We sell flat-pack bedroom furniture, mostly to couples in flats, and have no open-fronted wardrobe for two people.
We want one for the range, at about 600 a year.

1. Room: a wall 2,750 mm long under a 2,400 mm ceiling. It may reach 650 mm out from the wall, over skirting up to 20 mm thick.
2. Hanging: 1,600 mm of usable width for shirts and jackets, with 750 mm clear below the rail, and 400 mm for long coats, with 1,450 mm clear. Garments are up to 500 mm wide on the hanger.
3. Folded clothes: at least six compartments, 400 mm wide, 190 mm high and 450 mm deep, plus shelf space for bedding. No storage surface above 2,050 mm.
4. Small things: 65 litres in drawers that open at least 400 mm and need at most 30 N when loaded.
5. Loads: 35 kg of shirts and jackets per metre of hanging width, 15 kg of coats, 20 kg on any shelf, 12 kg in a drawer. Shelves may sag 1/200 of their span, also after years.
6. Doors will be sold later. Uprights must take standard hinge plates (5 mm holes, 32 mm apart, 37 mm from the front edge). Drawers must clear the uprights by 50 mm a side, and nothing may project past the front.
7. Delivery by stairs: no piece over 2,400 mm long, 650 mm wide or 20 kg. Two adults assemble it with screwdriver and hammer; a drill is allowed for the wall only.
8. It must not tip with all drawers out and loaded. Fixing to the wall is allowed.
9. Light in every hanging bay from a 230 V socket, 20 W at most, with only extra-low voltage inside.
10. Oak look, for a dry, heated bedroom.

The maker is a panel-furniture works with saws, presses, CNC routing for 2,440 by 1,220 mm sheets, boring, edge banding and lacquering. It buys hardware, extrusions, mouldings, glass, sheet-metal work, upholstery and electrical goods.

**Design reasoning**

**How many boxes**

The hanging widths set the plan. Two wide bays of 954 mm and a coat bay of 482 mm, with six 18 mm uprights, come to 2,498 mm. Rail sockets take 12 mm at each end, so 930 mm is usable in a wide bay and 458 mm in the narrow one.

A single carcass saves two uprights, but its top is still 2 × 954 + 482 + 2 × 18 = 2,426 mm long, more than the 2,400 mm allowed on the stairs. Two carcasses, one of them with a wide bay and the coat bay around a partition, save one upright, so 16 kg and 18 mm. But that one would weigh about 116 kg, and raising it would mean lifting some 58 kg at one end, which two people could drop on themselves. I take three: two wide bays at 990 mm each and the coat bay at 518 mm. Eight sleeve connectors join them through the middle sides.

The carcasses are built lying down, so the ceiling limits the diagonal. At 2,130 mm high and about 562 mm deep it is 2,203 mm. A 2,350 mm carcass would need 2,416 mm and could not be raised.

The rail sits at half depth, 278 mm from the back, so a 500 mm garment has 28 mm behind it. Rail centres are 1,742 mm above the floor and the top shelves 1,822 mm. From the floor up, each wide bay has four cubbies, then one drawer on the left or two on the right. The coat bay stays empty down to its floor.

**Board and joints**

Solid oak 556 mm deep would move about 5 mm for a 4% change in moisture, against fixed backs. Particleboard would do for the large panels, but several joints put screws into board edges, where MDF's finer core holds better. So the structure is 18 mm melamine-faced MDF with an oak decor. Edges that show are cut 1 mm short and get a 1 mm ABS band.

Screws through the sides would show outside, so the main joints use bought 15 mm cams and 8 mm dowels. The cam pocket is 13.5 mm deep and leaves 4.5 mm of board. The dowels carry shear and the bolts pull the joint shut. One cam distance, 34 mm, serves everywhere, so the router and the horizontal borer keep one pattern. Screws remain where their heads are out of the way: on undersides, under a drawer, and in the runner gaps.

**Keeping long shelves straight**

I design for 250 N on a shelf, somewhat over the brief. A plain 954 mm board, 523 mm deep and held only at its ends, sags 5 × 250 × 954³ / (384 × 3,000 × 254,000) = 3.7 mm. That is within 1/200 when new, but MDF can creep to about three times that. A 25 mm board would sag 1.4 mm, but weighs 39% more and adds a second thickness to the shop. Instead the 3 mm fibreboard backs are nailed to the rear edges of the top shelves and drawer covers, and a 45 mm lip stiffens each top shelf's front. I estimate 1.6 mm at the lip, still to be tested.

A one-piece back for a wide bay would be nearly 990 mm wide, too wide for the stairs. Each wide bay gets two sheets, joined by an extruded PVC H-strip. The coat bay's back is a single sheet, 516 mm wide.

The rails are oval aluminium tube, 30 by 15 mm with a 1.3 mm wall. At 400 N the bending moment is 400 × 948 / 8 = 47,400 N·mm. With I = 8,870 mm⁴ that gives 80 MPa, about half of yield, and 7 mm of sag. A 25 mm round tube of the same wall would sag 9 mm. The rails are sawn from stock section and lie in open sockets.

**Drawers that clear hinges not yet fitted**

Runners screwed to the uprights would put the drawers in the way of the hinges. I stand separate spacer walls on the cubby top instead. The fronts are 840 mm wide in a 954 mm bay, so 57 mm stays free at each end.

With the brief's 12 kg in it, a drawer weighs about 18 kg. Wood sliding on wood, at a friction of 0.3, would need over 50 N. I buy 450 mm ball runners, rated 35 kg a pair, with 13 mm of room a side. The box is routed and grooved MDF, with a 4 mm bottom in grooves all round. An 80 mm muntin halves the bottom's span, and I estimate 2.4 mm of sag at 150 N.

Handles may not project. Fingers need about 20 mm behind the front's face, more than an 18 mm board can give. So each front stops 26 mm below whatever is above it, and an extruded aluminium channel, glued into a groove in its rear face, forms a finger space 20 mm wide and 15 mm deep. Oak-grain powder coat matches it to the board.

**Light and wall**

Bought 12 V bars of 7, 7 and 3 W sit behind the shelf lips. The 24 W driver lies in free air on top, so only 12 V enters, through a grommet in the narrow back. The touch switch takes 17 / 12 = 1.4 A of its 3 A.

The wall is 30 mm behind the boards, which leaves room for skirting and cord. With its drawers loaded and out, I estimate that the wardrobe tips at a lean of 9°, too little on carpet with a child pulling. Each carcass therefore gets two slotted brackets on top, with 20 mm of adjustment each way in depth.

**Order of assembly**

Lips and finger pulls are glued on beforehand, and fittings go into the loose panels. In each wide carcass the cubby top, divider, spacer walls and drawer cover come together first. The bottom, plinths, one side, top shelf, top and second side follow. The coat carcass starts with its bottom and goes on in the same order. The backs square each carcass and are nailed. All three are raised, joined and tied to the wall, then half shelves, drawers and rails go in.

**Against the brief**

1. Room: met. 2,498 mm wide, 2,178 mm high with brackets, 586 mm out from the wall. The tightest gap behind is 23.6 mm, at a screw head.
2. Hanging: met. 1,860 mm and 458 mm usable. Clear drop is 826 mm over the two-drawer stack, 819 mm with the rail sagging, and 1,643 mm for coats.
3. Folded clothes: met. Eight compartments, the smallest 468 by 216 by 523 mm. Bedding has the two wide top shelves, each 954 by 541 mm with 288 mm above. The highest shelf is at 1,822 mm.
4. Drawers: 77 litres and 450 mm of travel, both met. The opening force depends on the runner and is to be tested.
5. Loads: met by calculation for the rail tubes. Their sockets, the loaded drawers and shelf sag are to be tested. By my estimate, years under 20 kg bring a top shelf to 0.41% of its span, but years under 25 kg would bring it to 0.51%, just over. A drawer cover under 25 kg could then creep about 4.6 mm into the 5 mm gap above the finger pull. Both must be marked for 20 kg at most, or made stiffer.
6. Doors: met. 57 mm a side, hinge holes drilled, and the drawer fronts 30 mm behind the front edges. The coat bay's door can hang on either side.
7. Delivery: met. The largest piece, a side, is 2,126 mm long, 556 mm wide and about 16 kg at 750 kg/m³. Assembly by two people is to be tested: the heaviest carcass weighs about 86 kg before its half shelves, drawers and rail go in, so raising it means lifting 86 / 2 = 43 kg at one end, some 22 kg each.
8. Tipping: to be tested. It depends on wall fixings that the fitter chooses, so the pull on each bracket must be worked out and stated in the instructions before release.
9. Light: only 12 V inside, met. The lamps take 17 W; the draw at the socket, with the driver's own loss, is to be tested.
10. Oak look: met by board decor, bands and powder coat, except on the backs and drawer bottoms. These show in the open bays and drawers and are beige; the buyer has yet to say whether they need oak decor too.

Two points remain. The runners accept 12.7 to 13.2 mm of room. Board that is 0.3 mm off shifts the box side by 0.3 mm and the spacer's face by 0.15 mm, so the room can run from 12.55 to 13.45 mm, which is outside their range. This stays open: drawer sides and spacers need board of 17.9 to 18.2 mm, to be agreed with its supplier and checked on delivery. The glides are a fixed 4 mm high, so an uneven floor has to be packed.

design.py (build123d, millimetres) builds the pieces and their assembly, and ends with product, the parts list, where each made piece names the folder of its shop programs. Its other words: bodies: what moves as one, the first standing still; joins: how the copies of a body hold; joints: a tree, each at 0 in the pose drawn; stops: copies that meet at the end of a range; cables: drawn only; order: each copy with the way it comes from, and how far; show: about six seconds of the product at work; carries: the load of its use; yearly: how many are made in a year; spec: the ratings, loads, sizes and flows of such a product. Part 1 of 2:

FILE: design.py
"""Open flat-pack wardrobe: three carcasses, three lit bays, three rails, eight cubbies, three drawers."""
from collections import defaultdict
from build123d import *

# Carcass. x runs from the left face, y from half depth; a shelf's level is that of its upper face.
T = 18
BAND_T = 1                      # ABS edge band on each edge that shows; the board is cut short by so much
HEIGHT, DEPTH = 2130, 556
BAY, NARROW = 954, 482          # clear widths
CUBBY = (BAY - T) / 2
FRONT, REAR = -DEPTH / 2, DEPTH / 2
WALL_Y = REAR + 30              # the room's wall, with space for the cord and a skirting board
JOINT_X = BAY + 2 * T           # where the wide carcasses meet
COAT_X = 2 * JOINT_X            # where the coat carcass joins them
LEFT_X, MIDDLE_X, NARROW_X = JOINT_X / 2, 1.5 * JOINT_X, COAT_X + T + NARROW / 2
GLIDE_H, PLINTH_H, LIP_H = 4, 62, 45
BOTTOM_Z, HALF_Z, CUBBY_Z, SHELF_Z, TOP_Z = GLIDE_H + PLINTH_H + T, 350, 584, 1822, HEIGHT - 2
PLINTH_Y, LIP_Y, COVER_Y, HALF_Y = FRONT + 8, FRONT + 15, FRONT + 15, FRONT + 30    # front faces
PLINTH_GLIDES = 80              # from a plinth's ends

# Joints: standard 15 cams at the 34 drilling distance, 8 x 30 dowels, System 32 size and pitch
CAM_D, CAM_DEPTH, CAM_EDGE, BORE_D = 15, 13.5, 34, 8
DOWEL_D, DOWEL_L, FACE_DEPTH, END_DEPTH = 8, 30, 12, 21
SYSTEM_D, SYSTEM_PITCH, SYSTEM_EDGE = 5, 32, 37
OUTER_ROWS, INNER_ROWS = (208, 176), (144, 112)     # fastener and dowel, each way from half depth
PLINTH_ROWS = (24, 50)                              # cam and dowel above the floor
LIP_PITCH, PLINTH_PITCH = 240, 320                  # dowels
SCREW_D, SCREW_L, CLEAR_D, PILOT_D = 4, 50, 4.5, 2.8
SMALL_D, SMALL_L, SMALL_PILOT, SMALL_DEPTH = 3.5, 14, 2.5, 13
TAB_T, FLUTES = 2, 0.08         # a fitting's screw tab; how much a dowel or peg is over its hole
SPOON_L, NOTCH_W, NOTCH_DEPTH = 10, 12, 3           # a half shelf's notches sit over its supports
PIN_YS, PIN_Z = (-OUTER_ROWS[0], OUTER_ROWS[0]), HALF_Z - T + NOTCH_DEPTH - SYSTEM_D / 2
HINGE_Z, HINGE_PITCH = 200, 604                     # holes for four door hinge plates
HINGE_ZS = [HINGE_Z + k * HINGE_PITCH + s * SYSTEM_PITCH / 2 for k in range(4) for s in (-1, 1)]
CONNECTOR_D, CONNECTOR_YS, CONNECTOR_ZS = 8, (-176, 176), (450, 1950)
BRACKET_W, BRACKET_L, BRACKET_H, BRACKET_HOLE, BRACKET_END = 40, 100, 50, 65, 120
BRACKET_SLOT, BRACKET_SCREW_L, BRACKET_PILOT = 40, 15, 14
WALL_SLOT_W, WALL_SLOT, WALL_SLOT_Z = 6.5, 8, 36    # passes a 6 plug, high enough over the top for a drill

# Drawers
FRONT_W, FRONT_H, DRAWER_PITCH, GAP, DRAWER_Y = 840, 122, 148, 3, FRONT + 30
PULL_TOP, PULL_ROOM, PULL_WALL, PULL_R = 143, 20, 2, 6
PULL_L, PULL_Z, TANG_PLAY = FRONT_W - 3, 104.5, 0.1     # its tang is glued into a groove
RUNNER_L, RUNNER_H, RUNNER_T, BUFFER, STROKE = 450, 45, 12.7, 6, 450    # standard 45 mm ball runner
RUNNER_STOP = 6                                     # its tabs
RUNNER_SPACE = 13                                   # the runner takes up 12.7 to 13.2
RUNNER_Z, RUNNER_YS = 55, (-168, 0, 168)            # above a front's lower edge; screws
SPACER_L = 2 * (RUNNER_YS[-1] + SYSTEM_EDGE)
SPACER_X = (FRONT_W - T) / 2
BOX_W = FRONT_W - 2 * (T + RUNNER_SPACE)
BOX_L, BOX_H, BOX_Z = -2 * (DRAWER_Y + T), 100, 4
BOX_ROWS, BOX_SCREW_ZS = (80, 48), (45, 85)         # cam and dowel; screws in the back
FLOOR_T, GROOVE_W, GROOVE_DEPTH, GROOVE_Z, GROOVE_PLAY = 4, 4.4, 8, BOX_Z + T, 0.5
MUNTIN_W, MUNTIN_DOWELS = 80, 48                    # the rail under the middle of a drawer's bottom

# Backs and rails
BACK_T, BACK_H, BACK_INSET, BACK_GAP = 3, TOP_Z - BOTTOM_Z + T, 1, 4                # the gap between two backs
BACK_W = (BAY - BACK_GAP) / 2 + T - BACK_INSET
NARROW_BACK_X, NARROW_BACK_W = COAT_X + BACK_INSET, NARROW + 2 * (T - BACK_INSET)
NAIL_D, NAIL_L, NAIL_CORNER, NAIL_PITCH, NAILS_HIGH = 1.4, 20, 90, 195, 9
NAIL_ZS = [BOTTOM_Z - T + NAIL_CORNER + k * (BACK_H - 2 * NAIL_CORNER) / (NAILS_HIGH - 1) for k in range(NAILS_HIGH)]
STRIP_W, STRIP_WALL, STRIP_GAP, STRIP_L = 14, 1, 3.4, TOP_Z - T - BOTTOM_Z - 1
STRIP_SCREW_D, STRIP_SCREW_L, STRIP_HOLE, STRIP_PILOT = 3, 25, 3.4, 2
STRIP_Z = CUBBY_Z - T / 2                           # its one screw: the top shelf must not lean on the strip
SHELF_REAR = REAR - STRIP_WALL - (STRIP_GAP - BACK_T) / 2                           # against the strip
STRIP_NOTCH = STRIP_W + 1                           # in the shelves that the backs are nailed to
RAIL_W, RAIL_H, RAIL_WALL, RAIL_Z = 15, 30, 1.3, 1742                               # standard oval rail
SOCKET_T, SOCKET_REACH, SOCKET_HOLES, RAIL_PLAY = 2.5, 12, (-6, SYSTEM_PITCH - 6), 1

LAMP_W, LAMP_H, WIDE_LAMP, NARROW_LAMP, LAMP_CAP = 14, 8, 880, 300, 10
LAMP_Y, LAMP_Z = LIP_Y + T + 10, SHELF_Z - T
SWITCH_X, SWITCH_L, LEAD_X, LEAD_D = 185, 36, 224, 10       # from the narrow bay's middle
LEAD_IN_X, LEAD_IN_Z, LEAD_LOOPS = NARROW_X + 216, SHELF_Z + 15, (1872, 1835)
TRUNK_W, TRUNK_H, TRUNK_L = 12, 7, 320                      # covers the lead on the shelf
DRIVER_X, DRIVER_Y, DRIVER_L, DRIVER_W, DRIVER_H, DRIVER_EAR = NARROW_X + 110, 150, 110, 44, 16, 62   # on the top
CORD_X, CORD_D, GRIP_X, GRIP_EAR = DRIVER_X - 190, 5, DRIVER_X - 130, 9             # mains cord and its grip

UP, DOWN, RIGHT, LEFT = Vector(0, 0, 1), Vector(0, 0, -1), Vector(1, 0, 0), Vector(-1, 0, 0)
AFT, FORE = Vector(0, 1, 0), Vector(0, -1, 0)
STANDING = (Align.CENTER, Align.CENTER, Align.MIN)
HANGING = (Align.CENTER, Align.CENTER, Align.MAX)


# ---------------------------------------------------------------- places of holes and fittings

def frame(at, axis, side):
    return Plane(at, x_dir=side, z_dir=axis).location


CAM_SEAT = frame((T / 2, 0, CAM_EDGE), RIGHT, DOWN)     # from a fastener's place on its seam
SCREW_SEAT = frame((0, 0, -T), DOWN, RIGHT)


def span(size, middle=0):
    return middle - size / 2, middle + size / 2


def spaced(width, pitch):
    count = round(width / pitch)
    return [(k - (count - 1) / 2) * pitch for k in range(count)]


def cover_z(drawers):
    return CUBBY_Z + drawers * DRAWER_PITCH + GAP + T


def runner_zs(drawers):
    return [CUBBY_Z + GAP + k * DRAWER_PITCH + RUNNER_Z for k in range(drawers)]


def seam(x, z, into, cam_side=DOWN, rows=OUTER_ROWS):
    """Fasteners and dowels of a butt joint; `into` points into the board whose end butts."""
    return [[frame((x, y, z), into, cam_side) for y in (-row, row)] for row in rows]


def plinth_seam(x, into, inward=AFT):
    y = (PLINTH_Y + T / 2) * inward.Y
    return [[frame((x, y, z), into, inward)] for z in PLINTH_ROWS]


def front_seam(out):
    return [[frame((out.X * (BOX_W - T) / 2, DRAWER_Y + T, z), AFT, out)] for z in BOX_ROWS]


def box_back_seam(out):
    return [frame((out.X * (BOX_W / 2 - T), (BOX_L - T) / 2, z), -out, UP) for z in BOX_SCREW_ZS], []


def on_face(x, out, ys, zs):
    return [frame((x, y, z), out, UP) for y in ys for z in zs]


def lip_dowels(width):
    return [frame((x, LIP_Y + T, -T / 2), AFT, UP) for x in spaced(width, LIP_PITCH)]


def plinth_dowels(width, z, inward=AFT):
    return [frame((x, (PLINTH_Y + T / 2) * inward.Y, z), DOWN, RIGHT) for x in spaced(width, PLINTH_PITCH)]


def muntin_dowels(into):
    y = -BOX_L / 2 if into == AFT else BOX_L / 2 - T
    return [frame((x, y, BOX_Z + T / 2), into, UP) for x in span(MUNTIN_DOWELS)]


def lamp_screws(length, z):
    return [frame((x, LAMP_Y, z), DOWN, RIGHT) for x in span(length - 2 * LAMP_CAP)]


def supply_screws(at):
    """Of the driver and the cord grip."""
    return ([at * Pos(x, DRIVER_Y) for x in span(2 * DRIVER_EAR, DRIVER_X)]
            + [at * Pos(GRIP_X, y) for y in span(2 * GRIP_EAR, DRIVER_Y)])


def brackets(width, z):
    return [Pos(x, WALL_Y - BRACKET_HOLE, z) for x in span(width - 2 * BRACKET_END)]


def bracket_screws(seats):
    return [at * Pos(x) for at in seats for x in span(BRACKET_W / 2)]


# ---------------------------------------------------------------- features

def block(x, y, z, mode=Mode.ADD):
    with Locations((min(x), min(y), min(z))):
        Box(*(max(r) - min(r) for r in (x, y, z)), align=Align.MIN, mode=mode)


def drill(places, d, depth=FACE_DEPTH):
    if places:
        with Locations(places):
            Hole(d / 2, depth)


def countersink(places, d=SMALL_D + 0.3, head=2 * SMALL_D):
    with Locations(places):
        CounterSinkHole(d / 2, head / 2, T, counter_sink_angle=90)


def cam_end(fasteners, dowels):
    drill([at * CAM_SEAT for at in fasteners], CAM_D, CAM_DEPTH)
    drill(fasteners, BORE_D, CAM_EDGE)
    drill(dowels, DOWEL_D, END_DEPTH)


def cam_face(fasteners, dowels):
    drill(fasteners, SYSTEM_D)
    drill(dowels, DOWEL_D)


def screw_end(fasteners, dowels):
    drill(fasteners, PILOT_D, SCREW_L - T + 1)
    drill(dowels, DOWEL_D, END_DEPTH)


def screw_face(fasteners, dowels):
    countersink([at * SCREW_SEAT for at in fasteners], CLEAR_D, 2 * SCREW_D)
    drill(dowels, DOWEL_D)


def shelf_board(width, front=FRONT + BAND_T, rear=REAR, cam_side=DOWN):
    """A fixed shelf, with cams and dowels at its ends."""
    block(span(width), (front, rear), (-T, 0))
    for x, into in zip(span(width), (RIGHT, LEFT)):
        cam_end(*seam(x, -T / 2, into, cam_side))


def bottom_board(width):
    """Its cams face up; dowels below hold both plinths along their length."""
    shelf_board(width, cam_side=UP)
    drill(plinth_dowels(width, -T) + plinth_dowels(width, -T, FORE), DOWEL_D)


def bay_holes(out, drawers):
    """What a bay asks of an upright's face; the narrow bay is the one without drawers."""
    x = out.X * T / 2
    drill(on_face(x, out, [FRONT + SYSTEM_EDGE], HINGE_ZS), SYSTEM_D)
    drill(on_face(x, out, [0], [RAIL_Z + z for z in SOCKET_HOLES]), SYSTEM_D)
    cam_face(*seam(x, SHELF_Z - T / 2, out))
    if drawers:
        drill(on_face(x, out, PIN_YS, [PIN_Z]), SYSTEM_D, T / 2)
        cam_face(*seam(x, CUBBY_Z - T / 2, out))
        drill(on_face(x, out, PIN_YS, [cover_z(drawers) - T / 2]), DOWEL_D)


def strip_notch():
    """Clears the joining strip, so that the backs lie on the shelf's rear edge."""
    with Locations((0, SHELF_REAR + NOTCH_W / 2, 0)):
        block(span(STRIP_NOTCH), span(NOTCH_W), (-T, 0), Mode.SUBTRACT)
        drill([Pos(x) for x in span(STRIP_NOTCH)], NOTCH_W, T)


def lead_hole():
    drill(on_face(0, RIGHT, [LAMP_Y], [LAMP_Z - LAMP_H]), LEAD_D, T)


# ---------------------------------------------------------------- carcass pieces

def side(inward, drawers, inner=False):
    x = inward.X * T / 2
    with BuildPart() as part:
        block(span(T), (FRONT + BAND_T, REAR), (GLIDE_H, HEIGHT))
        for z in (BOTTOM_Z, TOP_Z):
            cam_face(*seam(x, z - T / 2, inward))
        for way in (AFT, FORE):
            cam_face(*plinth_seam(x, inward, way))
        bay_holes(inward, drawers)
        if inner:
            drill(on_face(x, inward, CONNECTOR_YS, CONNECTOR_ZS), CONNECTOR_D, T)
            lead_hole()
    return part.part


def make_left_side():
    return side(RIGHT, drawers=1)


def make_left_inner_side():
    return side(LEFT, drawers=1, inner=True)


def make_middle_left_side():
    return side(RIGHT, drawers=2, inner=True)


def make_middle_right_side():
    return side(LEFT, drawers=2, inner=True)


def make_coat_left_side():
    return side(RIGHT, drawers=0, inner=True)


def make_right_side():
    return side(LEFT, drawers=0)


def make_short_top():
    with BuildPart() as part:
        shelf_board(BAY)
        drill(bracket_screws(brackets(BAY, 0)), PILOT_D, BRACKET_PILOT)
    return part.part


def make_narrow_top():
    with BuildPart() as part:
        shelf_board(NARROW)
        drill(bracket_screws(brackets(NARROW, 0)), PILOT_D, BRACKET_PILOT)
        drill(supply_screws(Pos(-NARROW_X)), SMALL_PILOT, SMALL_DEPTH)
    return part.part


def make_short_bottom():
    with BuildPart() as part:
        bottom_board(BAY)
        screw_face(*seam(0, 0, UP, LEFT, INNER_ROWS))
    return part.part


def make_narrow_bottom():
    with BuildPart() as part:
        bottom_board(NARROW)
    return part.part


def plinth(width):
    with BuildPart() as part:
        block(span(width), (PLINTH_Y, PLINTH_Y + T), (GLIDE_H, BOTTOM_Z - T))
        for x, into in zip(span(width), (RIGHT, LEFT)):
            cam_end(*plinth_seam(x, into))
        drill(plinth_dowels(width, BOTTOM_Z - T), DOWEL_D, END_DEPTH)
    return part.part


def make_short_plinth():
    return plinth(BAY)


def make_narrow_plinth():
    return plinth(NARROW)


def make_wide_shelf():
    with BuildPart() as part:
        shelf_board(BAY, LIP_Y + T)
        drill(lip_dowels(BAY), DOWEL_D, END_DEPTH)
        drill(lamp_screws(WIDE_LAMP, -T), SMALL_PILOT, SMALL_DEPTH)
        strip_notch()
    return part.part


def make_narrow_shelf():
    with BuildPart() as part:
        shelf_board(NARROW, LIP_Y + T)
        drill(lip_dowels(NARROW), DOWEL_D, END_DEPTH)
        drill(lamp_screws(NARROW_LAMP, -T), SMALL_PILOT, SMALL_DEPTH)
        drill([Pos(LEAD_X, LAMP_Y + LAMP_W / 2)], LEAD_D, T)
    return part.part


def lip(width):
    with BuildPart() as part:
        block(span(width), (LIP_Y, LIP_Y + T), (BAND_T - LIP_H, -BAND_T))
        drill(lip_dowels(width), DOWEL_D)
    return part.part


def make_wide_lip():
    return lip(BAY)


def make_narrow_lip():
    return lip(NARROW)


def make_cubby_top():
    with BuildPart() as part:
        shelf_board(BAY, rear=SHELF_REAR)
        screw_face(*seam(0, -T, DOWN, LEFT, INNER_ROWS))
        for x in (-SPACER_X, SPACER_X):
            screw_face(*seam(x, 0, UP, LEFT, INNER_ROWS))
        drill([frame((0, SHELF_REAR, STRIP_Z - CUBBY_Z), AFT, UP)], STRIP_PILOT, END_DEPTH)
    return part.part


def make_divider():
    with BuildPart() as part:
        block(span(T), (FRONT + BAND_T, SHELF_REAR), (BOTTOM_Z, CUBBY_Z - T))
        screw_end(*seam(0, BOTTOM_Z, UP, LEFT, INNER_ROWS))
        screw_end(*seam(0, CUBBY_Z - T, DOWN, LEFT, INNER_ROWS))
        drill(on_face(T / 2, RIGHT, PIN_YS, [PIN_Z]), SYSTEM_D, T)
    return part.part


def make_half_shelf():
    with BuildPart() as part:
        block(span(CUBBY - 1), (HALF_Y + BAND_T, SHELF_REAR - 2), (-T, 0))
        with BuildSketch(Plane.XY.offset(-T)):
            with Locations([(x, y) for x in span(CUBBY) for y in PIN_YS]):
                SlotCenterToCenter(2 * SPOON_L, NOTCH_W)
        extrude(amount=NOTCH_DEPTH, mode=Mode.SUBTRACT)
    return part.part


def make_drawer_cover():
    with BuildPart() as part:       # cams hold it down on the spacers; dowels locate its ends
        block(span(BAY), (COVER_Y + BAND_T, REAR), (-T, 0))
        for out in (LEFT, RIGHT):
            cam_face(*seam(out.X * SPACER_X, -T, DOWN, LEFT, INNER_ROWS))
            drill(on_face(out.X * BAY / 2, out, PIN_YS, [-T / 2]), DOWEL_D, END_DEPTH)
        strip_notch()
    return part.part


def spacer(drawers):
    """Carries the runners; turned round, the left one is the right one."""
    with BuildPart() as part:
        block(span(T), span(SPACER_L - 2 * BAND_T), (CUBBY_Z, cover_z(drawers) - T))
        screw_end(*seam(0, CUBBY_Z, UP, RIGHT, INNER_ROWS))
        cam_end(*seam(0, cover_z(drawers) - T, DOWN, RIGHT, INNER_ROWS))
        drill(on_face(T / 2, RIGHT, RUNNER_YS, runner_zs(drawers)), SMALL_PILOT, SMALL_DEPTH)
    return part.part


def make_low_spacer():
    return spacer(1)


def make_tall_spacer():
    return spacer(2)


def make_back():
    with BuildPart() as part:
        block((0, BACK_W), (0, BACK_T), (0, BACK_H))
    return part.part


def make_narrow_back():
    with BuildPart() as part:
        block((0, NARROW_BACK_W), (0, BACK_T), (0, BACK_H))
        drill([frame((LEAD_IN_X - NARROW_BACK_X, 0, LEAD_IN_Z - BOTTOM_Z + T), FORE, UP)], LEAD_D)
    return part.part


def make_joining_strip():
    with BuildPart() as part:
        with BuildSketch():
            Rectangle(STRIP_W, STRIP_GAP + 2 * STRIP_WALL)
            Rectangle(STRIP_W, STRIP_GAP, mode=Mode.SUBTRACT)
            Rectangle(STRIP_WALL, STRIP_GAP)
        extrude(amount=STRIP_L)
        drill([frame((0, 0, STRIP_Z - BOTTOM_Z), AFT, UP)], STRIP_HOLE)
    return part.part


def rail(bay):
    with BuildPart() as part:
        with BuildSketch(Plane.YZ):
            SlotOverall(RAIL_H, RAIL_W, rotation=90)
            offset(amount=-RAIL_WALL, mode=Mode.SUBTRACT)
        extrude(amount=(bay - RAIL_PLAY) / 2 - SOCKET_T, both=True)
    return part.part


def make_wide_rail():
    return rail(BAY)


def make_narrow_rail():
    return rail(NARROW)


# ---------------------------------------------------------------- drawer pieces; z = 0 is the front's lower edge

def make_drawer_front():
    rear = DRAWER_Y + T
    with BuildPart() as part:
        block(span(FRONT_W - 2 * BAND_T), (DRAWER_Y, rear), (BAND_T, FRONT_H - BAND_T))
        block(span(FRONT_W), (rear - GROOVE_DEPTH, rear), (PULL_Z, PULL_Z + GROOVE_W), Mode.SUBTRACT)
        with BuildSketch(Plane.XZ.offset(-rear)):
            with Locations((0, GROOVE_Z + GROOVE_W / 2)):
                SlotCenterToCenter(BOX_W - 2 * (T - GROOVE_DEPTH), GROOVE_W)
        extrude(amount=GROOVE_DEPTH, mode=Mode.SUBTRACT)
        for out in (LEFT, RIGHT):
            cam_face(*front_seam(out))
        drill(muntin_dowels(AFT), DOWEL_D)
    return part.part


def make_finger_pull():
    """Fingers go over the front's top edge and down into this channel; y = 0 is the front's rear face."""
    low, tang, back = PULL_Z + TANG_PLAY, PULL_Z + GROOVE_W - TANG_PLAY, PULL_ROOM + PULL_WALL
    with BuildPart() as part:
        with BuildSketch(Plane.YZ) as section:
            Polygon((-GROOVE_DEPTH, low), (back, low), (back, PULL_TOP), (PULL_ROOM, PULL_TOP), (PULL_ROOM, low + PULL_WALL),
                    (0, low + PULL_WALL), (0, tang), (-GROOVE_DEPTH, tang), align=None)
            fillet(section.vertices().group_by(Axis.X)[-2].sort_by(Axis.Y)[0], PULL_R)
            fillet(section.vertices().group_by(Axis.X)[-1].sort_by(Axis.Y)[0], PULL_R + PULL_WALL)
            fillet(section.vertices().group_by(Axis.Y)[-1], 0.8)
        extrude(amount=PULL_L / 2, both=True)
    return part.part

def drawer_side(out):
    outer, inner = out.X * BOX_W / 2, out.X * (BOX_W / 2 - T)
    with BuildPart() as part:
        block((inner, outer), span(BOX_L), (BOX_Z, BOX_Z + BOX_H - BAND_T))
        block((inner, inner + out.X * GROOVE_DEPTH), span(BOX_L), (GROOVE_Z, GROOVE_Z + GROOVE_W), Mode.SUBTRACT)
        cam_end(*front_seam(out))
        screw_face(*box_back_seam(out))
        drill(on_face(outer, out, RUNNER_YS, [RUNNER_Z]), SMALL_PILOT, SMALL_DEPTH)
    return part.part


def make_left_drawer_side():
    return drawer_side(LEFT)


def make_right_drawer_side():
    return drawer_side(RIGHT)


def make_drawer_back():
    inner = BOX_L / 2 - T
    with BuildPart() as part:
        block(span(BOX_W - 2 * T), (inner, inner + T), (BOX_Z, BOX_Z + BOX_H - BAND_T))
        block(span(BOX_W), (inner, inner + GROOVE_DEPTH), (GROOVE_Z, GROOVE_Z + GROOVE_W), Mode.SUBTRACT)
        for out in (LEFT, RIGHT):
            screw_end(*box_back_seam(out))
        drill(muntin_dowels(FORE), DOWEL_D)
    return part.part


def make_muntin():
    with BuildPart() as part:
        block(span(MUNTIN_W), (-BOX_L / 2, BOX_L / 2 - T), (BOX_Z, GROOVE_Z))
        drill(muntin_dowels(AFT) + muntin_dowels(FORE), DOWEL_D, END_DEPTH)
    return part.part


def make_drawer_bottom():
    tongue = GROOVE_DEPTH - GROOVE_PLAY
    with BuildPart() as part:
        block(span(BOX_W - 2 * (T - tongue)), span(BOX_L - T + 2 * tongue, -T / 2), (GROOVE_Z, GROOVE_Z + FLOOR_T))
    return part.part

# ---------------------------------------------------------------- bought fittings

def turned(*steps):
    """A round fitting from (diameter, lower z, upper z) steps."""
    with BuildPart() as part:
        for d, low, high in steps:
            with Locations((0, 0, low)):
                Cylinder(d / 2, high - low, align=STANDING)
    return part.part


def cross_recess(width, depth):
    for angle in (0, 90):
        Box(width, width / 5, depth, rotation=(0, 0, angle), align=HANGING, mode=Mode.SUBTRACT)


def headed(head, high, d, length):
    """A shank under a round head with a cross recess."""
    with BuildPart() as part:
        add(turned((head, 0, high), (d, -length, 0)))
        fillet(part.edges().sort_by(Axis.Z)[-1], high / 2)
        with Locations((0, 0, high)):
            cross_recess(head / 2, 0.75 * high)
    return part.part


BANDS = {"Side band": HEIGHT - GLIDE_H, "Wide band": BAY,
         "Narrow band": NARROW, "Divider band": CUBBY_Z - T - BOTTOM_Z, "Half shelf band": CUBBY - 1,
         "Low spacer band": cover_z(1) - T - CUBBY_Z, "Tall spacer band": cover_z(2) - T - CUBBY_Z,
         "Front band": FRONT_W, "Front end band": FRONT_H - 2 * BAND_T, "Box side band": BOX_L, "Box back band": BOX_W - 2 * T}


def make_band(name):
    with BuildPart() as part:       # as the edge bander leaves it: cut to length, flush, its arrises broken
        Box(BANDS[name], T, BAND_T, align=HANGING)
        chamfer(part.edges().filter_by(Axis.X).group_by(Axis.Z)[-1], BAND_T / 2)
    return part.part


def make_cam():
    with BuildPart() as part:
        Cylinder(CAM_D / 2 - 0.05, 13, align=HANGING)
        with Locations((-1.5, 0, -5.5)):        # eccentric ramp round the bolt's head
            Cylinder(5, 8, align=HANGING, mode=Mode.SUBTRACT)
        block(span(CAM_D), (-3.5, CAM_D), span(4.2, -T / 2), Mode.SUBTRACT)     # the neck's way, half a turn
        block((-CAM_D, 0), span(4.2), (-CAM_DEPTH, -T / 2), Mode.SUBTRACT)      # its way in
        cross_recess(7, 3)
    return part.part


def make_cam_bolt():
    with BuildPart() as part:
        add(turned((6, -11, 0), (7.8, 0, 26), (3.8, 26, CAM_EDGE - 1)))
        with Locations((0, 0, CAM_EDGE - 1)):
            Sphere(3.25)
        with Locations((0, 0, CAM_EDGE + 2.5)):
            cross_recess(4, 2.5)
    return part.part


def make_dowel():
    with BuildPart() as part:
        with Locations((0, 0, 1 - FACE_DEPTH)):
            Cylinder((DOWEL_D + FLUTES) / 2, DOWEL_L, align=STANDING)
        chamfer(part.edges().filter_by(GeomType.CIRCLE), 1)
    return part.part


def make_screw(d, length, head=None, point=None):
    head, point = head or 2 * d, point or 1.2 * d
    with BuildPart() as part:
        with BuildSketch(Plane.XZ):
            Polygon((0, 0), (0, -length), (d / 2 - point / 2.6, -length), (d / 2, point - length),
                    (d / 2, (d - head) / 2), (head / 2, 0), align=None)
        revolve(axis=Axis.Z)
        cross_recess(head / 2, d / 3)
    return part.part


def make_glide():
    with BuildPart() as part:
        Cylinder(7.5, GLIDE_H, align=STANDING)
        with Locations((0, 0, GLIDE_H)):
            CounterBoreHole(NAIL_D / 2 + 0.05, 2, GLIDE_H / 2)
    return part.part


def make_shelf_pin():
    with BuildPart() as part:       # a round peg and a flat spoon; x is up
        Cylinder((SYSTEM_D + FLUTES) / 2, 8, align=HANGING)
        block(span(SYSTEM_D), span(8), (0, SPOON_L))
    return part.part


def make_rail_socket():
    """For 30 x 15 oval rail, on two System 32 holes; x is up."""
    wide, top = RAIL_W + 5, SOCKET_HOLES[1] + 8
    low = -RAIL_H / 2 - (wide - RAIL_W - 0.4) / 2
    with BuildPart() as part:
        with BuildSketch():
            with Locations(((top + low) / 2, 0)):
                SlotOverall(top - low, wide)
        extrude(amount=SOCKET_REACH)
        with BuildSketch(Plane.XY.offset(SOCKET_T)):
            with Locations((RAIL_H / 2, 0)):
                SlotOverall(2 * RAIL_H, RAIL_W + 0.4)
        extrude(amount=SOCKET_REACH, mode=Mode.SUBTRACT)
        block((6, top), span(wide), (SOCKET_T, SOCKET_REACH), Mode.SUBTRACT)
        countersink([Pos(x, 0, SOCKET_T) for x in SOCKET_HOLES], 6.5, 8)
    return part.part


def runner_tab(x, y):
    """An out-stop: a tab at the front of one member meets a tab half a stroke further back on the next."""
    block(x, (y, y + RUNNER_STOP), (4.5, 8.5))


def make_runner_outer():
    start = -SPACER_L / 2
    with BuildPart() as part:
        block((0, RUNNER_T - 1), (start, start + RUNNER_L), span(RUNNER_H))
        inside = (start, start + RUNNER_L - BUFFER)
        block((TAB_T, RUNNER_T), inside, span(34.1), Mode.SUBTRACT)
        block(span(3.7, 7), inside, span(39.1), Mode.SUBTRACT)
        runner_tab((TAB_T, 3.8), start)
        countersink(on_face(TAB_T, RIGHT, RUNNER_YS, [0]))
    return part.part


def make_runner_middle():
    start = -SPACER_L / 2
    length, inside = ((start, start + RUNNER_L - k * BUFFER) for k in (1, 2))
    with BuildPart() as part:
        block((4, RUNNER_T - 2), length, span(34))
        block(span(3, 7), length, span(39))
        block((5.5, RUNNER_T), inside, span(24.1), Mode.SUBTRACT)
        block(span(3.7, 7.8), inside, span(28.1), Mode.SUBTRACT)
        runner_tab((2.2, 4), start + RUNNER_STOP + STROKE / 2)
        runner_tab((5.5, 8), start)
        drill(on_face(0, RIGHT, RUNNER_YS, [0]), 8, RUNNER_T)       # let the outer member's screws through
    return part.part


def make_runner_inner():
    start = -SPACER_L / 2
    length = (start, start + RUNNER_L - 2 * BUFFER)
    with BuildPart() as part:
        block((6, RUNNER_T), length, span(24))
        block(span(3, 7.5), length, span(28))
        block((6, RUNNER_T - TAB_T), length, span(20), Mode.SUBTRACT)
        runner_tab((6, RUNNER_T), start + RUNNER_STOP + STROKE / 2)     # the nose of the sprung release lever
        countersink(on_face(RUNNER_T - TAB_T, LEFT, RUNNER_YS, [0]))
    return part.part


def make_connector_sleeve():
    with BuildPart() as part:
        add(headed(14, 2, CONNECTOR_D - 0.2, 28))
        drill([Pos(0, 0, -28)], 6, 20)
    return part.part


def make_wall_bracket():
    with BuildPart() as part:       # the origin is between the screws' heads; slots take up the wall's distance and height
        block(span(BRACKET_W), (BRACKET_HOLE - BRACKET_L, BRACKET_HOLE), (-TAB_T, 0))
        block(span(BRACKET_W), (BRACKET_HOLE - TAB_T, BRACKET_HOLE), (0, BRACKET_H - TAB_T))
        with BuildSketch():
            with Locations(bracket_screws([Pos()])):
                SlotCenterToCenter(BRACKET_SLOT, CLEAR_D, rotation=90)
        with BuildSketch(Plane.XZ.offset(TAB_T - BRACKET_HOLE)):
            with Locations((0, WALL_SLOT_Z)):
                SlotCenterToCenter(WALL_SLOT, WALL_SLOT_W, rotation=90)
        extrude(amount=-TAB_T, mode=Mode.SUBTRACT)
    return part.part


def make_lamp(length):
    with BuildPart() as part:       # a lit body between two screw tabs
        block(span(length), span(LAMP_W, LAMP_Y), (-TAB_T, 0))
        block(span(length - 4 * LAMP_CAP), span(LAMP_W, LAMP_Y), (-LAMP_H, 0))
        countersink(lamp_screws(length, -TAB_T))
    return part.part


def make_switch():
    with BuildPart() as part:
        Box(SWITCH_L, LAMP_W, LAMP_H + 4, align=HANGING)
        fillet(part.edges().filter_by(Axis.Z), 3)
    return part.part


def make_driver():
    with BuildPart() as part:
        block(span(DRIVER_L, DRIVER_X), span(DRIVER_W, DRIVER_Y), (0, DRIVER_H))
        block(span(2 * DRIVER_EAR + 14, DRIVER_X), span(14, DRIVER_Y), (0, TAB_T))
        countersink(supply_screws(Pos(0, 0, TAB_T))[:2])
    return part.part


def make_cord_grip():
    with BuildPart() as part:       # a saddle that squeezes the cord against the board
        block(span(12, GRIP_X), span(2 * GRIP_EAR + 12, DRIVER_Y), (0, TAB_T))
        block(span(12, GRIP_X), span(CORD_D + 2 * TAB_T, DRIVER_Y), (0, CORD_D + TAB_T))
        block(span(12, GRIP_X), span(CORD_D, DRIVER_Y), (0, CORD_D - 0.5), Mode.SUBTRACT)
        countersink(supply_screws(Pos(0, 0, TAB_T))[2:])
    return part.part


def make_trunking():
    with BuildPart() as part:
        block(span(TRUNK_W), span(TRUNK_L), (0, TRUNK_H))
        block(span(TRUNK_W - 2), span(TRUNK_L), (1, TRUNK_H - 1), Mode.SUBTRACT)
    return part.part


def make_grommet():
    with BuildPart() as part:       # a retaining lip inside, a flange outside
        add(turned((LEAD_D + 2, -BACK_T - 1, -BACK_T), (LEAD_D, -BACK_T, 0), (LEAD_D + 4, 0, 1)))
        Hole(CORD_D / 2)
    return part.part


def make_plug():
    with BuildPart() as part:       # flat two-pin plug, CEE 7/16
        Box(35, 35, 14, align=STANDING)
        chamfer(part.edges().filter_by(Axis.X), 4)
        with Locations(on_face(-17.5, LEFT, span(19), [7])):
            Cylinder(2, 19, align=STANDING)
    return part.part


# ---------------------------------------------------------------- putting it together

places, fittings = defaultdict(list), defaultdict(list)     # of each piece; steps done on a board before it goes in
fixings = defaultdict(list)                                 # steps that fasten a pair of boards
joins, groups, bodies = [], [], {"frame": []}


def copy(piece, at):
    places[piece].append(at)
    return f"{piece}-{len(places[piece])}"


def put(names, way, travel=60):
    return {"put": names, "from": list(way), "travel": travel}


def drive(piece, seats):
    """Fittings that go in along their own axis."""
    return put([copy(piece, at) for at in seats], Plane(seats[0]).z_dir)


def group(name, steps):
    groups.append({"group": name, "steps": steps})
    return "@" + name


def fitted(board):
    return group(f"{board} fitted", [{"put": [board]}, *fittings[board]]) if fittings[board] else board


def bring(board, way=UP, travel=600):
    return put([fitted(board)], way, travel)


def build(*moves):
    """Brings board after board, and fastens each joint as soon as it is closed."""
    steps, there = [], set()
    for board, *way in moves:
        there.add(board)
        steps.append(bring(board, *way))
        steps += [step for pair in fixings if board in pair and there >= set(pair) for step in fixings[pair]]
    return steps


def glue(board, piece, at, way):
    fittings[board].append(put([name := copy(piece, at)], way))
    joins.append([name, board, "glue"])


def band(board, piece, middle, along=RIGHT, out=FORE):
    glue(board, piece, frame(middle, out, along), out)


def dowel(face, end, seats, how="press"):
    if seats:       # "press": a dry push fit that carries shear only, shut in between two boards
        fittings[face].append(step := drive("Dowel", seats))
        joins.extend([name, board, how] for name in step["put"] for board in (face, end))


def screw_joint(face, end, fasteners, dowels):
    dowel(face, end, dowels)
    fixings[face, end].append(drive("Panel screw", [at * SCREW_SEAT for at in fasteners]))


def cam_joint(face, end, fasteners, dowels):
    """Bolts and dowels go into the face beforehand, the cams when the boards have met."""
    dowel(face, end, dowels)
    fittings[face].append(drive("Cam bolt", fasteners))
    for at in fasteners:
        step = drive("Cam", [seat := at * CAM_SEAT])
        fixings[face, end].append(step | {"turn": {"at": list(seat.position), "axis": step["from"], "angle": -180}, "travel": 20})


def glides(board, points):
    seats = [frame((x, y, GLIDE_H), DOWN, RIGHT) for x, y in points]
    fittings[board] += [drive("Glide", seats), drive("Nail", [at * Pos(0, 0, GLIDE_H / 2) for at in seats])]


def nails(xs, zs):
    return drive("Nail", [frame((x, REAR + BACK_T, z), AFT, UP) for x in xs for z in zs])


def hanging_bay(kind, x, width, uprights, lamp_length):
    """Top shelf with lip and lamp, and the rail: returns the shelf and the rail's step."""
    at = Pos(x, 0, SHELF_Z)
    shelf, edge, tube = copy(f"{kind} shelf", at), copy(f"{kind} lip", at), copy(f"{kind} rail", Pos(x, 0, RAIL_Z))
    for z, out in ((SHELF_Z, UP), (SHELF_Z - LIP_H, DOWN)):
        band(edge, f"{kind} band", (x, LIP_Y + T / 2, z), RIGHT, out)
    dowel(edge, shelf, [at * seat for seat in lip_dowels(width)], "glue")
    joins.append([edge, shelf, "glue"])
    fittings[shelf] += [bring(edge, FORE), put([copy(f"{kind} lamp", Pos(x, 0, LAMP_Z))], DOWN),
                        drive("Fitting screw", [at * seat for seat in lamp_screws(lamp_length, -T - TAB_T)])]
    for upright, face, out in zip(uprights, span(width, x), (RIGHT, LEFT)):
        cam_joint(upright, shelf, *seam(face, SHELF_Z - T / 2, out))
        socket = drive("Rail socket", on_face(face, out, [0], [RAIL_Z]))
        screws = on_face(face + out.X * SOCKET_T, out, [0], [RAIL_Z + z for z in SOCKET_HOLES])
        fittings[upright] += [socket, drive("Euro screw", screws)]
        joins.append([tube, socket["put"][0], "rests"])
    return shelf, {"put": [tube], "path": [[0, 0, 25], [0, -60, 0], [0, 0, -100], [0, -300, 0]]}


def drawer(x, z, spacers):
    """A drawer on its runners: returns the step that slides it in."""
    at, before = Pos(x, 0, z - RUNNER_Z), {piece: len(seats) for piece, seats in places.items()}
    low, number = at.position, len(places["Drawer front"]) + 1
    front, left, right, back, muntin, bottom = (copy(piece, at) for piece in (
        "Drawer front", "Left drawer side", "Right drawer side", "Drawer back", "Muntin", "Drawer bottom"))
    for piece, size, along, ways in (("Front band", FRONT_H, RIGHT, (UP, DOWN)), ("Front end band", FRONT_W, UP, (LEFT, RIGHT))):
        for out in ways:
            band(front, piece, low + (0, DRAWER_Y + T / 2, FRONT_H / 2) + out * size / 2, along, out)
    glue(front, "Finger pull", at * Pos(0, DRAWER_Y + T), AFT)
    band(back, "Box back band", low + (0, (BOX_L - T) / 2, BOX_Z + BOX_H), RIGHT, UP)
    for board, into in ((front, AFT), (back, FORE)):
        dowel(board, muntin, [at * seat for seat in muntin_dowels(into)])
    inners, runners = [], []
    for board, out in ((left, LEFT), (right, RIGHT)):
        band(board, "Box side band", low + out * (BOX_W - T) / 2 + UP * (BOX_Z + BOX_H), AFT, UP)
        screw_joint(board, back, [at * seat for seat in box_back_seam(out)[0]], [])
        cam_joint(front, board, *[[at * seat for seat in row] for row in front_seam(out)])
        runners.append(Pos(x + out.X * (SPACER_X - T / 2), 0, z) * Rot(0, 180 * (out == RIGHT), 0))
        inners += [put([copy("Runner inner", runners[-1] * Pos(RUNNER_SPACE - RUNNER_T))], out),
                   drive("Fitting screw", on_face(x + out.X * (BOX_W / 2 + TAB_T), out, RUNNER_YS, [z]))]
    name = f"drawer {number}"
    bodies[name] = [f"{piece}-{k + 1}" for piece, seats in places.items() for k in range(before.get(piece, 0), len(seats))]
    for board, runner, hand, out in zip(spacers, runners, ("left", "right"), (RIGHT, LEFT)):
        bodies[f"{hand} runner {number}"] = [middle := copy("Runner middle", runner)]
        fittings[board] += [put([copy("Runner outer", runner), middle], out),
                            drive("Fitting screw", on_face(runner.position.X + out.X * TAB_T, out, RUNNER_YS, [z]))]
    steps = build((back, UP), (left, LEFT), (muntin, FORE), (bottom, FORE), (right, RIGHT), (front, FORE))
    return put([group(name, steps + inners)], FORE, DEPTH)


def storage_bay(x, uprights, bottom, drawers):
    """Cubbies and drawers of a wide bay: returns the moves that build them, and the steps that fill them."""
    under = cover_z(drawers) - T
    divider, top, cover = copy("Divider", Pos(x)), copy("Cubby top", Pos(x, 0, CUBBY_Z)), copy("Drawer cover", Pos(x, 0, under + T))
    band(divider, "Divider band", (x, FRONT, (BOTTOM_Z + CUBBY_Z - T) / 2), UP)
    band(top, "Wide band", (x, FRONT, CUBBY_Z - T / 2))
    band(cover, "Wide band", (x, COVER_Y, under + T / 2))
    screw_joint(top, divider, *seam(x, CUBBY_Z - T, DOWN, LEFT, INNER_ROWS))
    screw_joint(bottom, divider, *seam(x, BOTTOM_Z, UP, LEFT, INNER_ROWS))
    kind, spacers, filling = ("Low spacer", "Tall spacer")[drawers - 1], [], []
    for upright, face, out in zip(uprights, span(BAY, x), (RIGHT, LEFT)):
        wall_x = x - out.X * SPACER_X
        spacers.append(wall := copy(kind, Pos(wall_x) * Rot(0, 0, 180 * (out == LEFT))))
        band(wall, f"{kind} band", (wall_x, -SPACER_L / 2, (CUBBY_Z + under) / 2), UP)
        screw_joint(top, wall, *seam(wall_x, CUBBY_Z, UP, out, INNER_ROWS))
        cam_joint(cover, wall, *seam(wall_x, under, DOWN, out, INNER_ROWS))
        cam_joint(upright, top, *seam(face, CUBBY_Z - T / 2, out))
        dowel(upright, cover, on_face(face, out, PIN_YS, [under + T / 2]))
        shelf = copy("Half shelf", Pos(face + out.X * CUBBY / 2, 0, HALF_Z))
        band(shelf, "Half shelf band", (face + out.X * CUBBY / 2, HALF_Y, HALF_Z - T / 2))
        for board, seat, way in ((upright, face, out), (divider, face + out.X * CUBBY, -out)):
            filling.append(pins := drive("Shelf pin", on_face(seat, way, PIN_YS, [PIN_Z])))
            # "press": a push fit, which the shelf's weight jams in its hole
            joins.extend(join for pin in pins["put"] for join in ([pin, board, "press"], [shelf, pin, "rests"]))
        filling.append({"put": [fitted(shelf)], "path": [[0, 0, 10], [0, -DEPTH, 0]]})
    filling += [drawer(x, z, spacers) for z in runner_zs(drawers)]
    return [(top, UP), (divider, DOWN), *[(board, UP) for board in (*spacers, cover)]], filling


def carcass(kind, x, width, sides, edging):
    """Top, bottom and plinths between two sides: returns the top, the bottom, and the moves of the bottom and plinths."""
    top, bottom = copy(f"{kind} top", Pos(x, 0, TOP_Z)), copy(f"{kind} bottom", Pos(x, 0, BOTTOM_Z))
    plinths = [copy(f"{kind} plinth", Pos(x) * Rot(0, 0, angle)) for angle in (0, 180)]
    for board, z in ((top, TOP_Z), (bottom, BOTTOM_Z)):
        band(board, edging, (x, FRONT, z - T / 2))
    for board, face, out in zip(sides, span(width, x), (RIGHT, LEFT)):
        band(board, "Side band", (face - out.X * T / 2, FRONT, (GLIDE_H + HEIGHT) / 2), UP)
        glides(board, [(face - out.X * T / 2, y) for y in span(DEPTH - 2 * SYSTEM_EDGE)])
        cam_joint(board, top, *seam(face, TOP_Z - T / 2, out))
        cam_joint(board, bottom, *seam(face, BOTTOM_Z - T / 2, out, UP))
        for strip, inward in zip(plinths, (AFT, FORE)):
            cam_joint(board, strip, *plinth_seam(face, out, inward))
    for strip, y, inward in zip(plinths, span(-2 * PLINTH_Y - T), (AFT, FORE)):
        glides(strip, [(along, y) for along in (x, *span(width - 2 * PLINTH_GLIDES, x))])
        dowel(bottom, strip, [Pos(x) * seat for seat in plinth_dowels(width, BOTTOM_Z - T, inward)])
    return top, bottom, [(board, DOWN) for board in (bottom, *plinths)]


def nailing(middle, *shelves):
    """Three nails through a back into the bottom, each shelf and the top: the back carries the shelves' rear edges."""
    return nails([middle + k * NAIL_PITCH for k in (-1, 0, 1)], [z - T / 2 for z in (BOTTOM_Z, *shelves, TOP_Z)])


def backs(x, drawers):
    """The two backs of a wide bay and their strip."""
    low = BOTTOM_Z - T
    pair = group(f"backs over {drawers}", [
        {"put": [copy("Back", Pos(x - BACK_GAP / 2 - BACK_W, REAR, low))]},
        put([copy("Joining strip", Pos(x, REAR + BACK_T / 2, BOTTOM_Z))], RIGHT),
        put([copy("Back", Pos(x + BACK_GAP / 2, REAR, low))], RIGHT)])
    return [put([pair], AFT), drive("Strip screw", [frame((x, SHELF_REAR + STRIP_GAP + 2 * STRIP_WALL, STRIP_Z), AFT, UP)]),
            *[nailing(middle, cover_z(drawers), SHELF_Z) for middle in span(BAY / 2, x)]]


def wide_carcass(name, x, sides, drawers):
    """Returns the carcass, the steps that fill its cubbies and drawers, and its rail's step."""
    top, bottom, base = carcass("Short", x, BAY, sides, "Wide band")
    shelf, tube = hanging_bay("Wide", x, BAY, sides, WIDE_LAMP)
    cubbies, filling = storage_bay(x, sides, bottom, drawers)
    return group(name, [
        *build(*cubbies, *base, (sides[0], LEFT), (shelf, RIGHT, BAY), (top, RIGHT, BAY), (sides[1], RIGHT)),
        *backs(x, drawers), nails(span(BAY + T, x), NAIL_ZS)]), filling, tube


# Wide carcasses
sides = copy("Left side", Pos(T / 2)), copy("Left inner side", Pos(JOINT_X - T / 2))
left_carcass, left_filling, left_rail = wide_carcass("left carcass", LEFT_X, sides, drawers=1)
sides = copy("Middle left side", Pos(JOINT_X + T / 2)), copy("Middle right side", Pos(COAT_X - T / 2))
middle_carcass, middle_filling, middle_rail = wide_carcass("middle carcass", MIDDLE_X, sides, drawers=2)

# Coat carcass
sides = copy("Coat left side", Pos(COAT_X + T / 2)), copy("Right side", Pos(NARROW_X + (NARROW + T) / 2))
top, bottom, base = carcass("Narrow", NARROW_X, NARROW, sides, "Narrow band")
narrow, narrow_rail = hanging_bay("Narrow", NARROW_X, NARROW, sides, NARROW_LAMP)
fittings[top] += [put([copy(piece, Pos(0, 0, TOP_Z)) for piece in ("Driver", "Cord grip")], UP),
                  drive("Fitting screw", supply_screws(Pos(0, 0, TOP_Z + TAB_T)))]
glue(narrow, "Switch", Pos(NARROW_X + SWITCH_X, LAMP_Y, LAMP_Z), DOWN)      # both by their adhesive pads
glue(narrow, "Trunking", Pos(NARROW_X + LEAD_X, 0, SHELF_Z), UP)
coat_carcass = group("coat carcass", [
    *build(*base, (sides[0], LEFT), (narrow, RIGHT), (top, RIGHT), (sides[1], RIGHT)),
    bring(copy("Narrow back", Pos(NARROW_BACK_X, REAR, BOTTOM_Z - T)), AFT),
    nailing(NARROW_X, SHELF_Z), nails(span(NARROW + T, NARROW_X), NAIL_ZS),
    drive("Grommet", [frame((LEAD_IN_X, REAR + BACK_T, LEAD_IN_Z), AFT, UP)])])

# In the room. The wall is drilled through the brackets, with the wardrobe in its place.
PLUG_AT = Vector(CORD_X - 100, WALL_Y - 19, 0)
ties = [Pos(x) * seat for x, width in ((LEFT_X, BAY), (MIDDLE_X, BAY), (NARROW_X, NARROW))
        for seat in brackets(width, TOP_Z + TAB_T)]
final_steps = [
    put([left_carcass], UP), put([middle_carcass], RIGHT), put([coat_carcass], RIGHT),
    drive("Connector sleeve", [at for x in (JOINT_X, COAT_X) for at in on_face(x - T, LEFT, CONNECTOR_YS, CONNECTOR_ZS)]),
    drive("Connector screw", [at for x in (JOINT_X, COAT_X) for at in on_face(x + T, RIGHT, CONNECTOR_YS, CONNECTOR_ZS)]),
    drive("Wall bracket", ties), drive("Bracket screw", bracket_screws(ties)),
    *left_filling, *middle_filling, left_rail, middle_rail, narrow_rail, put([copy("Plug", Pos(PLUG_AT))], AFT)]


def cable(d, finish, *points):
    return {"d": d, "finish": finish, "through": [["frame", list(at), list(way)] for at, way in points]}


def leads(across, finish):
    """One pole of the 12 V side: from the driver down behind the back, along the shelf to the switch, and from lamp to lamp."""
    x, y, z = LEAD_IN_X + across, LAMP_Y + across, LAMP_Z - 5
    ends = [middle + s * (length / 2 - 2 * LAMP_CAP) for middle, length in (
        (NARROW_X, NARROW_LAMP), (MIDDLE_X, WIDE_LAMP), (LEFT_X, WIDE_LAMP)) for s in (1, -1)]
    run, hole = NARROW_X + LEAD_X + across, Vector(NARROW_X + LEAD_X, y + LAMP_W / 2, SHELF_Z)
    feed = [((DRIVER_X + DRIVER_L / 2, DRIVER_Y - across, TOP_Z + DRIVER_H / 2), RIGHT), ((x, REAR - 20, TOP_Z + 8), AFT),
            ((x, WALL_Y - 12, TOP_Z - 15), DOWN), ((x, WALL_Y - 12, LEAD_IN_Z + 15), DOWN),
            ((x, REAR + BACK_T + 2, LEAD_IN_Z), FORE), ((x, REAR - 2, LEAD_IN_Z), FORE), ((x - 6, REAR - 50, LEAD_LOOPS[0]), FORE),
            *[((run, end, SHELF_Z + TRUNK_H / 2), FORE) for end in span(-TRUNK_L)],
            ((run, hole.Y + 18, LEAD_LOOPS[1]), FORE), (hole, DOWN), (hole + DOWN * T, DOWN),
            ((NARROW_X + SWITCH_X + SWITCH_L / 2, y, z), LEFT)]
    links = [[(NARROW_X + SWITCH_X - SWITCH_L / 2, y, z), (ends[0], y, z)],
             [(ends[1], y, z), (COAT_X, y, LAMP_Z - LAMP_H), (ends[2], y, z)],
             [(ends[3], y, z), (JOINT_X, y, LAMP_Z - LAMP_H), (ends[4], y, z)]]
    return [cable(2, finish, *feed), *[cable(2, finish, *[(at, LEFT) for at in link]) for link in links]]


def copies(piece, shape):
    return [at * shape for at in places[piece]]


if __name__ == "__main__":
    assembly = Compound(children=[
        *copies("Left side", make_left_side()),  # Left side
        *copies("Left inner side", make_left_inner_side()),  # Left inner side
        *copies("Middle left side", make_middle_left_side()),  # Middle left side
        *copies("Middle right side", make_middle_right_side()),  # Middle right side
        *copies("Coat left side", make_coat_left_side()),  # Coat left side
        *copies("Right side", make_right_side()),  # Right side
        *copies("Short top", make_short_top()),  # Short top
        *copies("Narrow top", make_narrow_top()),  # Narrow top
        *copies("Short bottom", make_short_bottom()),  # Short bottom
        *copies("Narrow bottom", make_narrow_bottom()),  # Narrow bottom
        *copies("Short plinth", make_short_plinth()),  # Short plinth
        *copies("Narrow plinth", make_narrow_plinth()),  # Narrow plinth
        *copies("Wide shelf", make_wide_shelf()),  # Wide shelf
        *copies("Narrow shelf", make_narrow_shelf()),  # Narrow shelf
        *copies("Wide lip", make_wide_lip()),  # Wide lip
        *copies("Narrow lip", make_narrow_lip()),  # Narrow lip
        *copies("Cubby top", make_cubby_top()),  # Cubby top
        *copies("Divider", make_divider()),  # Divider
        *copies("Half shelf", make_half_shelf()),  # Half shelf
        *copies("Drawer cover", make_drawer_cover()),  # Drawer cover
        *copies("Low spacer", make_low_spacer()),  # Low spacer
        *copies("Tall spacer", make_tall_spacer()),  # Tall spacer
        *copies("Back", make_back()),  # Back
        *copies("Narrow back", make_narrow_back()),  # Narrow back
        *copies("Joining strip", make_joining_strip()),  # Joining strip
        *copies("Wide rail", make_wide_rail()),  # Wide rail
        *copies("Narrow rail", make_narrow_rail()),  # Narrow rail
        *copies("Drawer front", make_drawer_front()),  # Drawer front
        *copies("Finger pull", make_finger_pull()),  # Finger pull
        *copies("Left drawer side", make_left_drawer_side()),  # Left drawer side
        *copies("Right drawer side", make_right_drawer_side()),  # Right drawer side
        *copies("Drawer back", make_drawer_back()),  # Drawer back
        *copies("Drawer bottom", make_drawer_bottom()),  # Drawer bottom
        *copies("Muntin", make_muntin()),  # Muntin
        *copies("Side band", make_band("Side band")),  # Side band
        *copies("Wide band", make_band("Wide band")),  # Wide band
        *copies("Narrow band", make_band("Narrow band")),  # Narrow band
        *copies("Divider band", make_band("Divider band")),  # Divider band
        *copies("Half shelf band", make_band("Half shelf band")),  # Half shelf band
        *copies("Low spacer band", make_band("Low spacer band")),  # Low spacer band
        *copies("Tall spacer band", make_band("Tall spacer band")),  # Tall spacer band
        *copies("Front band", make_band("Front band")),  # Front band
        *copies("Front end band", make_band("Front end band")),  # Front end band
        *copies("Box side band", make_band("Box side band")),  # Box side band
        *copies("Box back band", make_band("Box back band")),  # Box back band
        *copies("Runner outer", make_runner_outer()),  # Runner outer
        *copies("Runner middle", make_runner_middle()),  # Runner middle
        *copies("Runner inner", make_runner_inner()),  # Runner inner
        *copies("Cam", make_cam()),  # Cam
        *copies("Cam bolt", make_cam_bolt()),  # Cam bolt
        *copies("Dowel", make_dowel()),  # Dowel
        *copies("Panel screw", make_screw(SCREW_D, SCREW_L)),  # Panel screw
        *copies("Fitting screw", make_screw(SMALL_D, SMALL_L)),  # Fitting screw
        *copies("Euro screw", make_screw(6.3, 11, head=8, point=1)),  # Euro screw
        *copies("Strip screw", headed(2 * STRIP_SCREW_D, 2.2, STRIP_SCREW_D, STRIP_SCREW_L)),  # Strip screw
        *copies("Nail", turned((3, 0, 0.5), (NAIL_D, -NAIL_L, 0))),  # Nail
        *copies("Glide", make_glide()),  # Glide
        *copies("Shelf pin", make_shelf_pin()),  # Shelf pin
        *copies("Rail socket", make_rail_socket()),  # Rail socket
        *copies("Connector sleeve", make_connector_sleeve()),  # Connector sleeve
        *copies("Connector screw", headed(14, 2, 6, 20)),  # Connector screw
        *copies("Wall bracket", make_wall_bracket()),  # Wall bracket
        *copies("Bracket screw", headed(2 * SCREW_D, 3, SCREW_D, BRACKET_SCREW_L)),  # Bracket screw
        *copies("Wide lamp", make_lamp(WIDE_LAMP)),  # Wide lamp
        *copies("Narrow lamp", make_lamp(NARROW_LAMP)),  # Narrow lamp
        *copies("Switch", make_switch()),  # Switch
        *copies("Driver", make_driver()),  # Driver
        *copies("Cord grip", make_cord_grip()),  # Cord grip
        *copies("Trunking", make_trunking()),  # Trunking
        *copies("Grommet", make_grommet()),  # Grommet
        *copies("Plug", make_plug()),  # Plug
    ])


def made(material, finish, *names):
    return {name: {"folder": name.lower().replace(" ", "_"), "material": material, "finish": finish} for name in names}


def bought(name, material, finish, **more):
    return {"bought": name, "material": material, "finish": finish, **more}


def thread(d, pitch, start, end, male=True):
    return [{"male": male, "d": d, "pitch": pitch, "from": [0, 0, start], "to": [0, 0, end]}]


def slide(name, on, runner, members, *first):
    """Half of a drawer's stroke, between two members of a runner: the joint and its stops."""
    joint = {"name": name, "type": "slide", "on": on, "moves": name, "axis": list(FORE), "range": [0, STROKE / 2],
             "at": list(places["Runner outer"][runner - 1].position), "after": dict.fromkeys(first, STROKE / 2)}
    return joint, [{"joint": name, "at": end, "between": [f"Runner {member}-{runner}" for member in members]} for end in joint["range"]]


def drawn_out(*strokes):
    return {f"{name} {k}": stroke / 2 for k, stroke in enumerate(strokes, 1) for name in ("left runner", "right runner", "drawer")}


# The middle members run out of the outer ones, and the drawer out of the middle ones
SLIDES = [half for k in (1, 2, 3) for half in (
    slide(f"left runner {k}", "frame", 2 * k - 1, ("middle", "outer")),
    slide(f"right runner {k}", "frame", 2 * k, ("middle", "outer"), f"left runner {k}"),
    slide(f"drawer {k}", f"left runner {k}", 2 * k - 1, ("inner", "middle"), f"left runner {k}", f"right runner {k}"))]
RUNNER = bought("full-extension ball-bearing drawer slide 45 x 450 with release lever, 35 kg a pair", "steel", "zinc steel")
product = {
    "name": "Open wardrobe",
    "yearly": 600,
    "pieces": {
        # "oak" is the decor of the melamine faces, the edge bands and the pulls' wood-grain powder coat
        **made("MDF", "oak", "Left side", "Left inner side", "Middle left side", "Middle right side",
               "Coat left side", "Right side",
               "Short top", "Narrow top", "Short bottom", "Narrow bottom", "Short plinth", "Narrow plinth",
               "Wide shelf", "Narrow shelf", "Wide lip", "Narrow lip", "Cubby top", "Divider", "Half shelf",
               "Drawer cover", "Low spacer", "Tall spacer",
               "Drawer front", "Left drawer side", "Right drawer side", "Drawer back", "Muntin"),
        **made("MDF", "#a88f78 plastic", "Back", "Narrow back", "Drawer bottom"),    # sold faced in beige
        **made("PVC", "#ecdfcb plastic", "Joining strip"),
        **made("aluminium 6063-T6", "aluminium", "Wide rail", "Narrow rail"),
        **made("aluminium 6063-T6", "oak", "Finger pull"),
        **{name: bought(f"ABS edge band {BAND_T} mm, {length:g} off the roll", "ABS", "oak") for name, length in BANDS.items()},
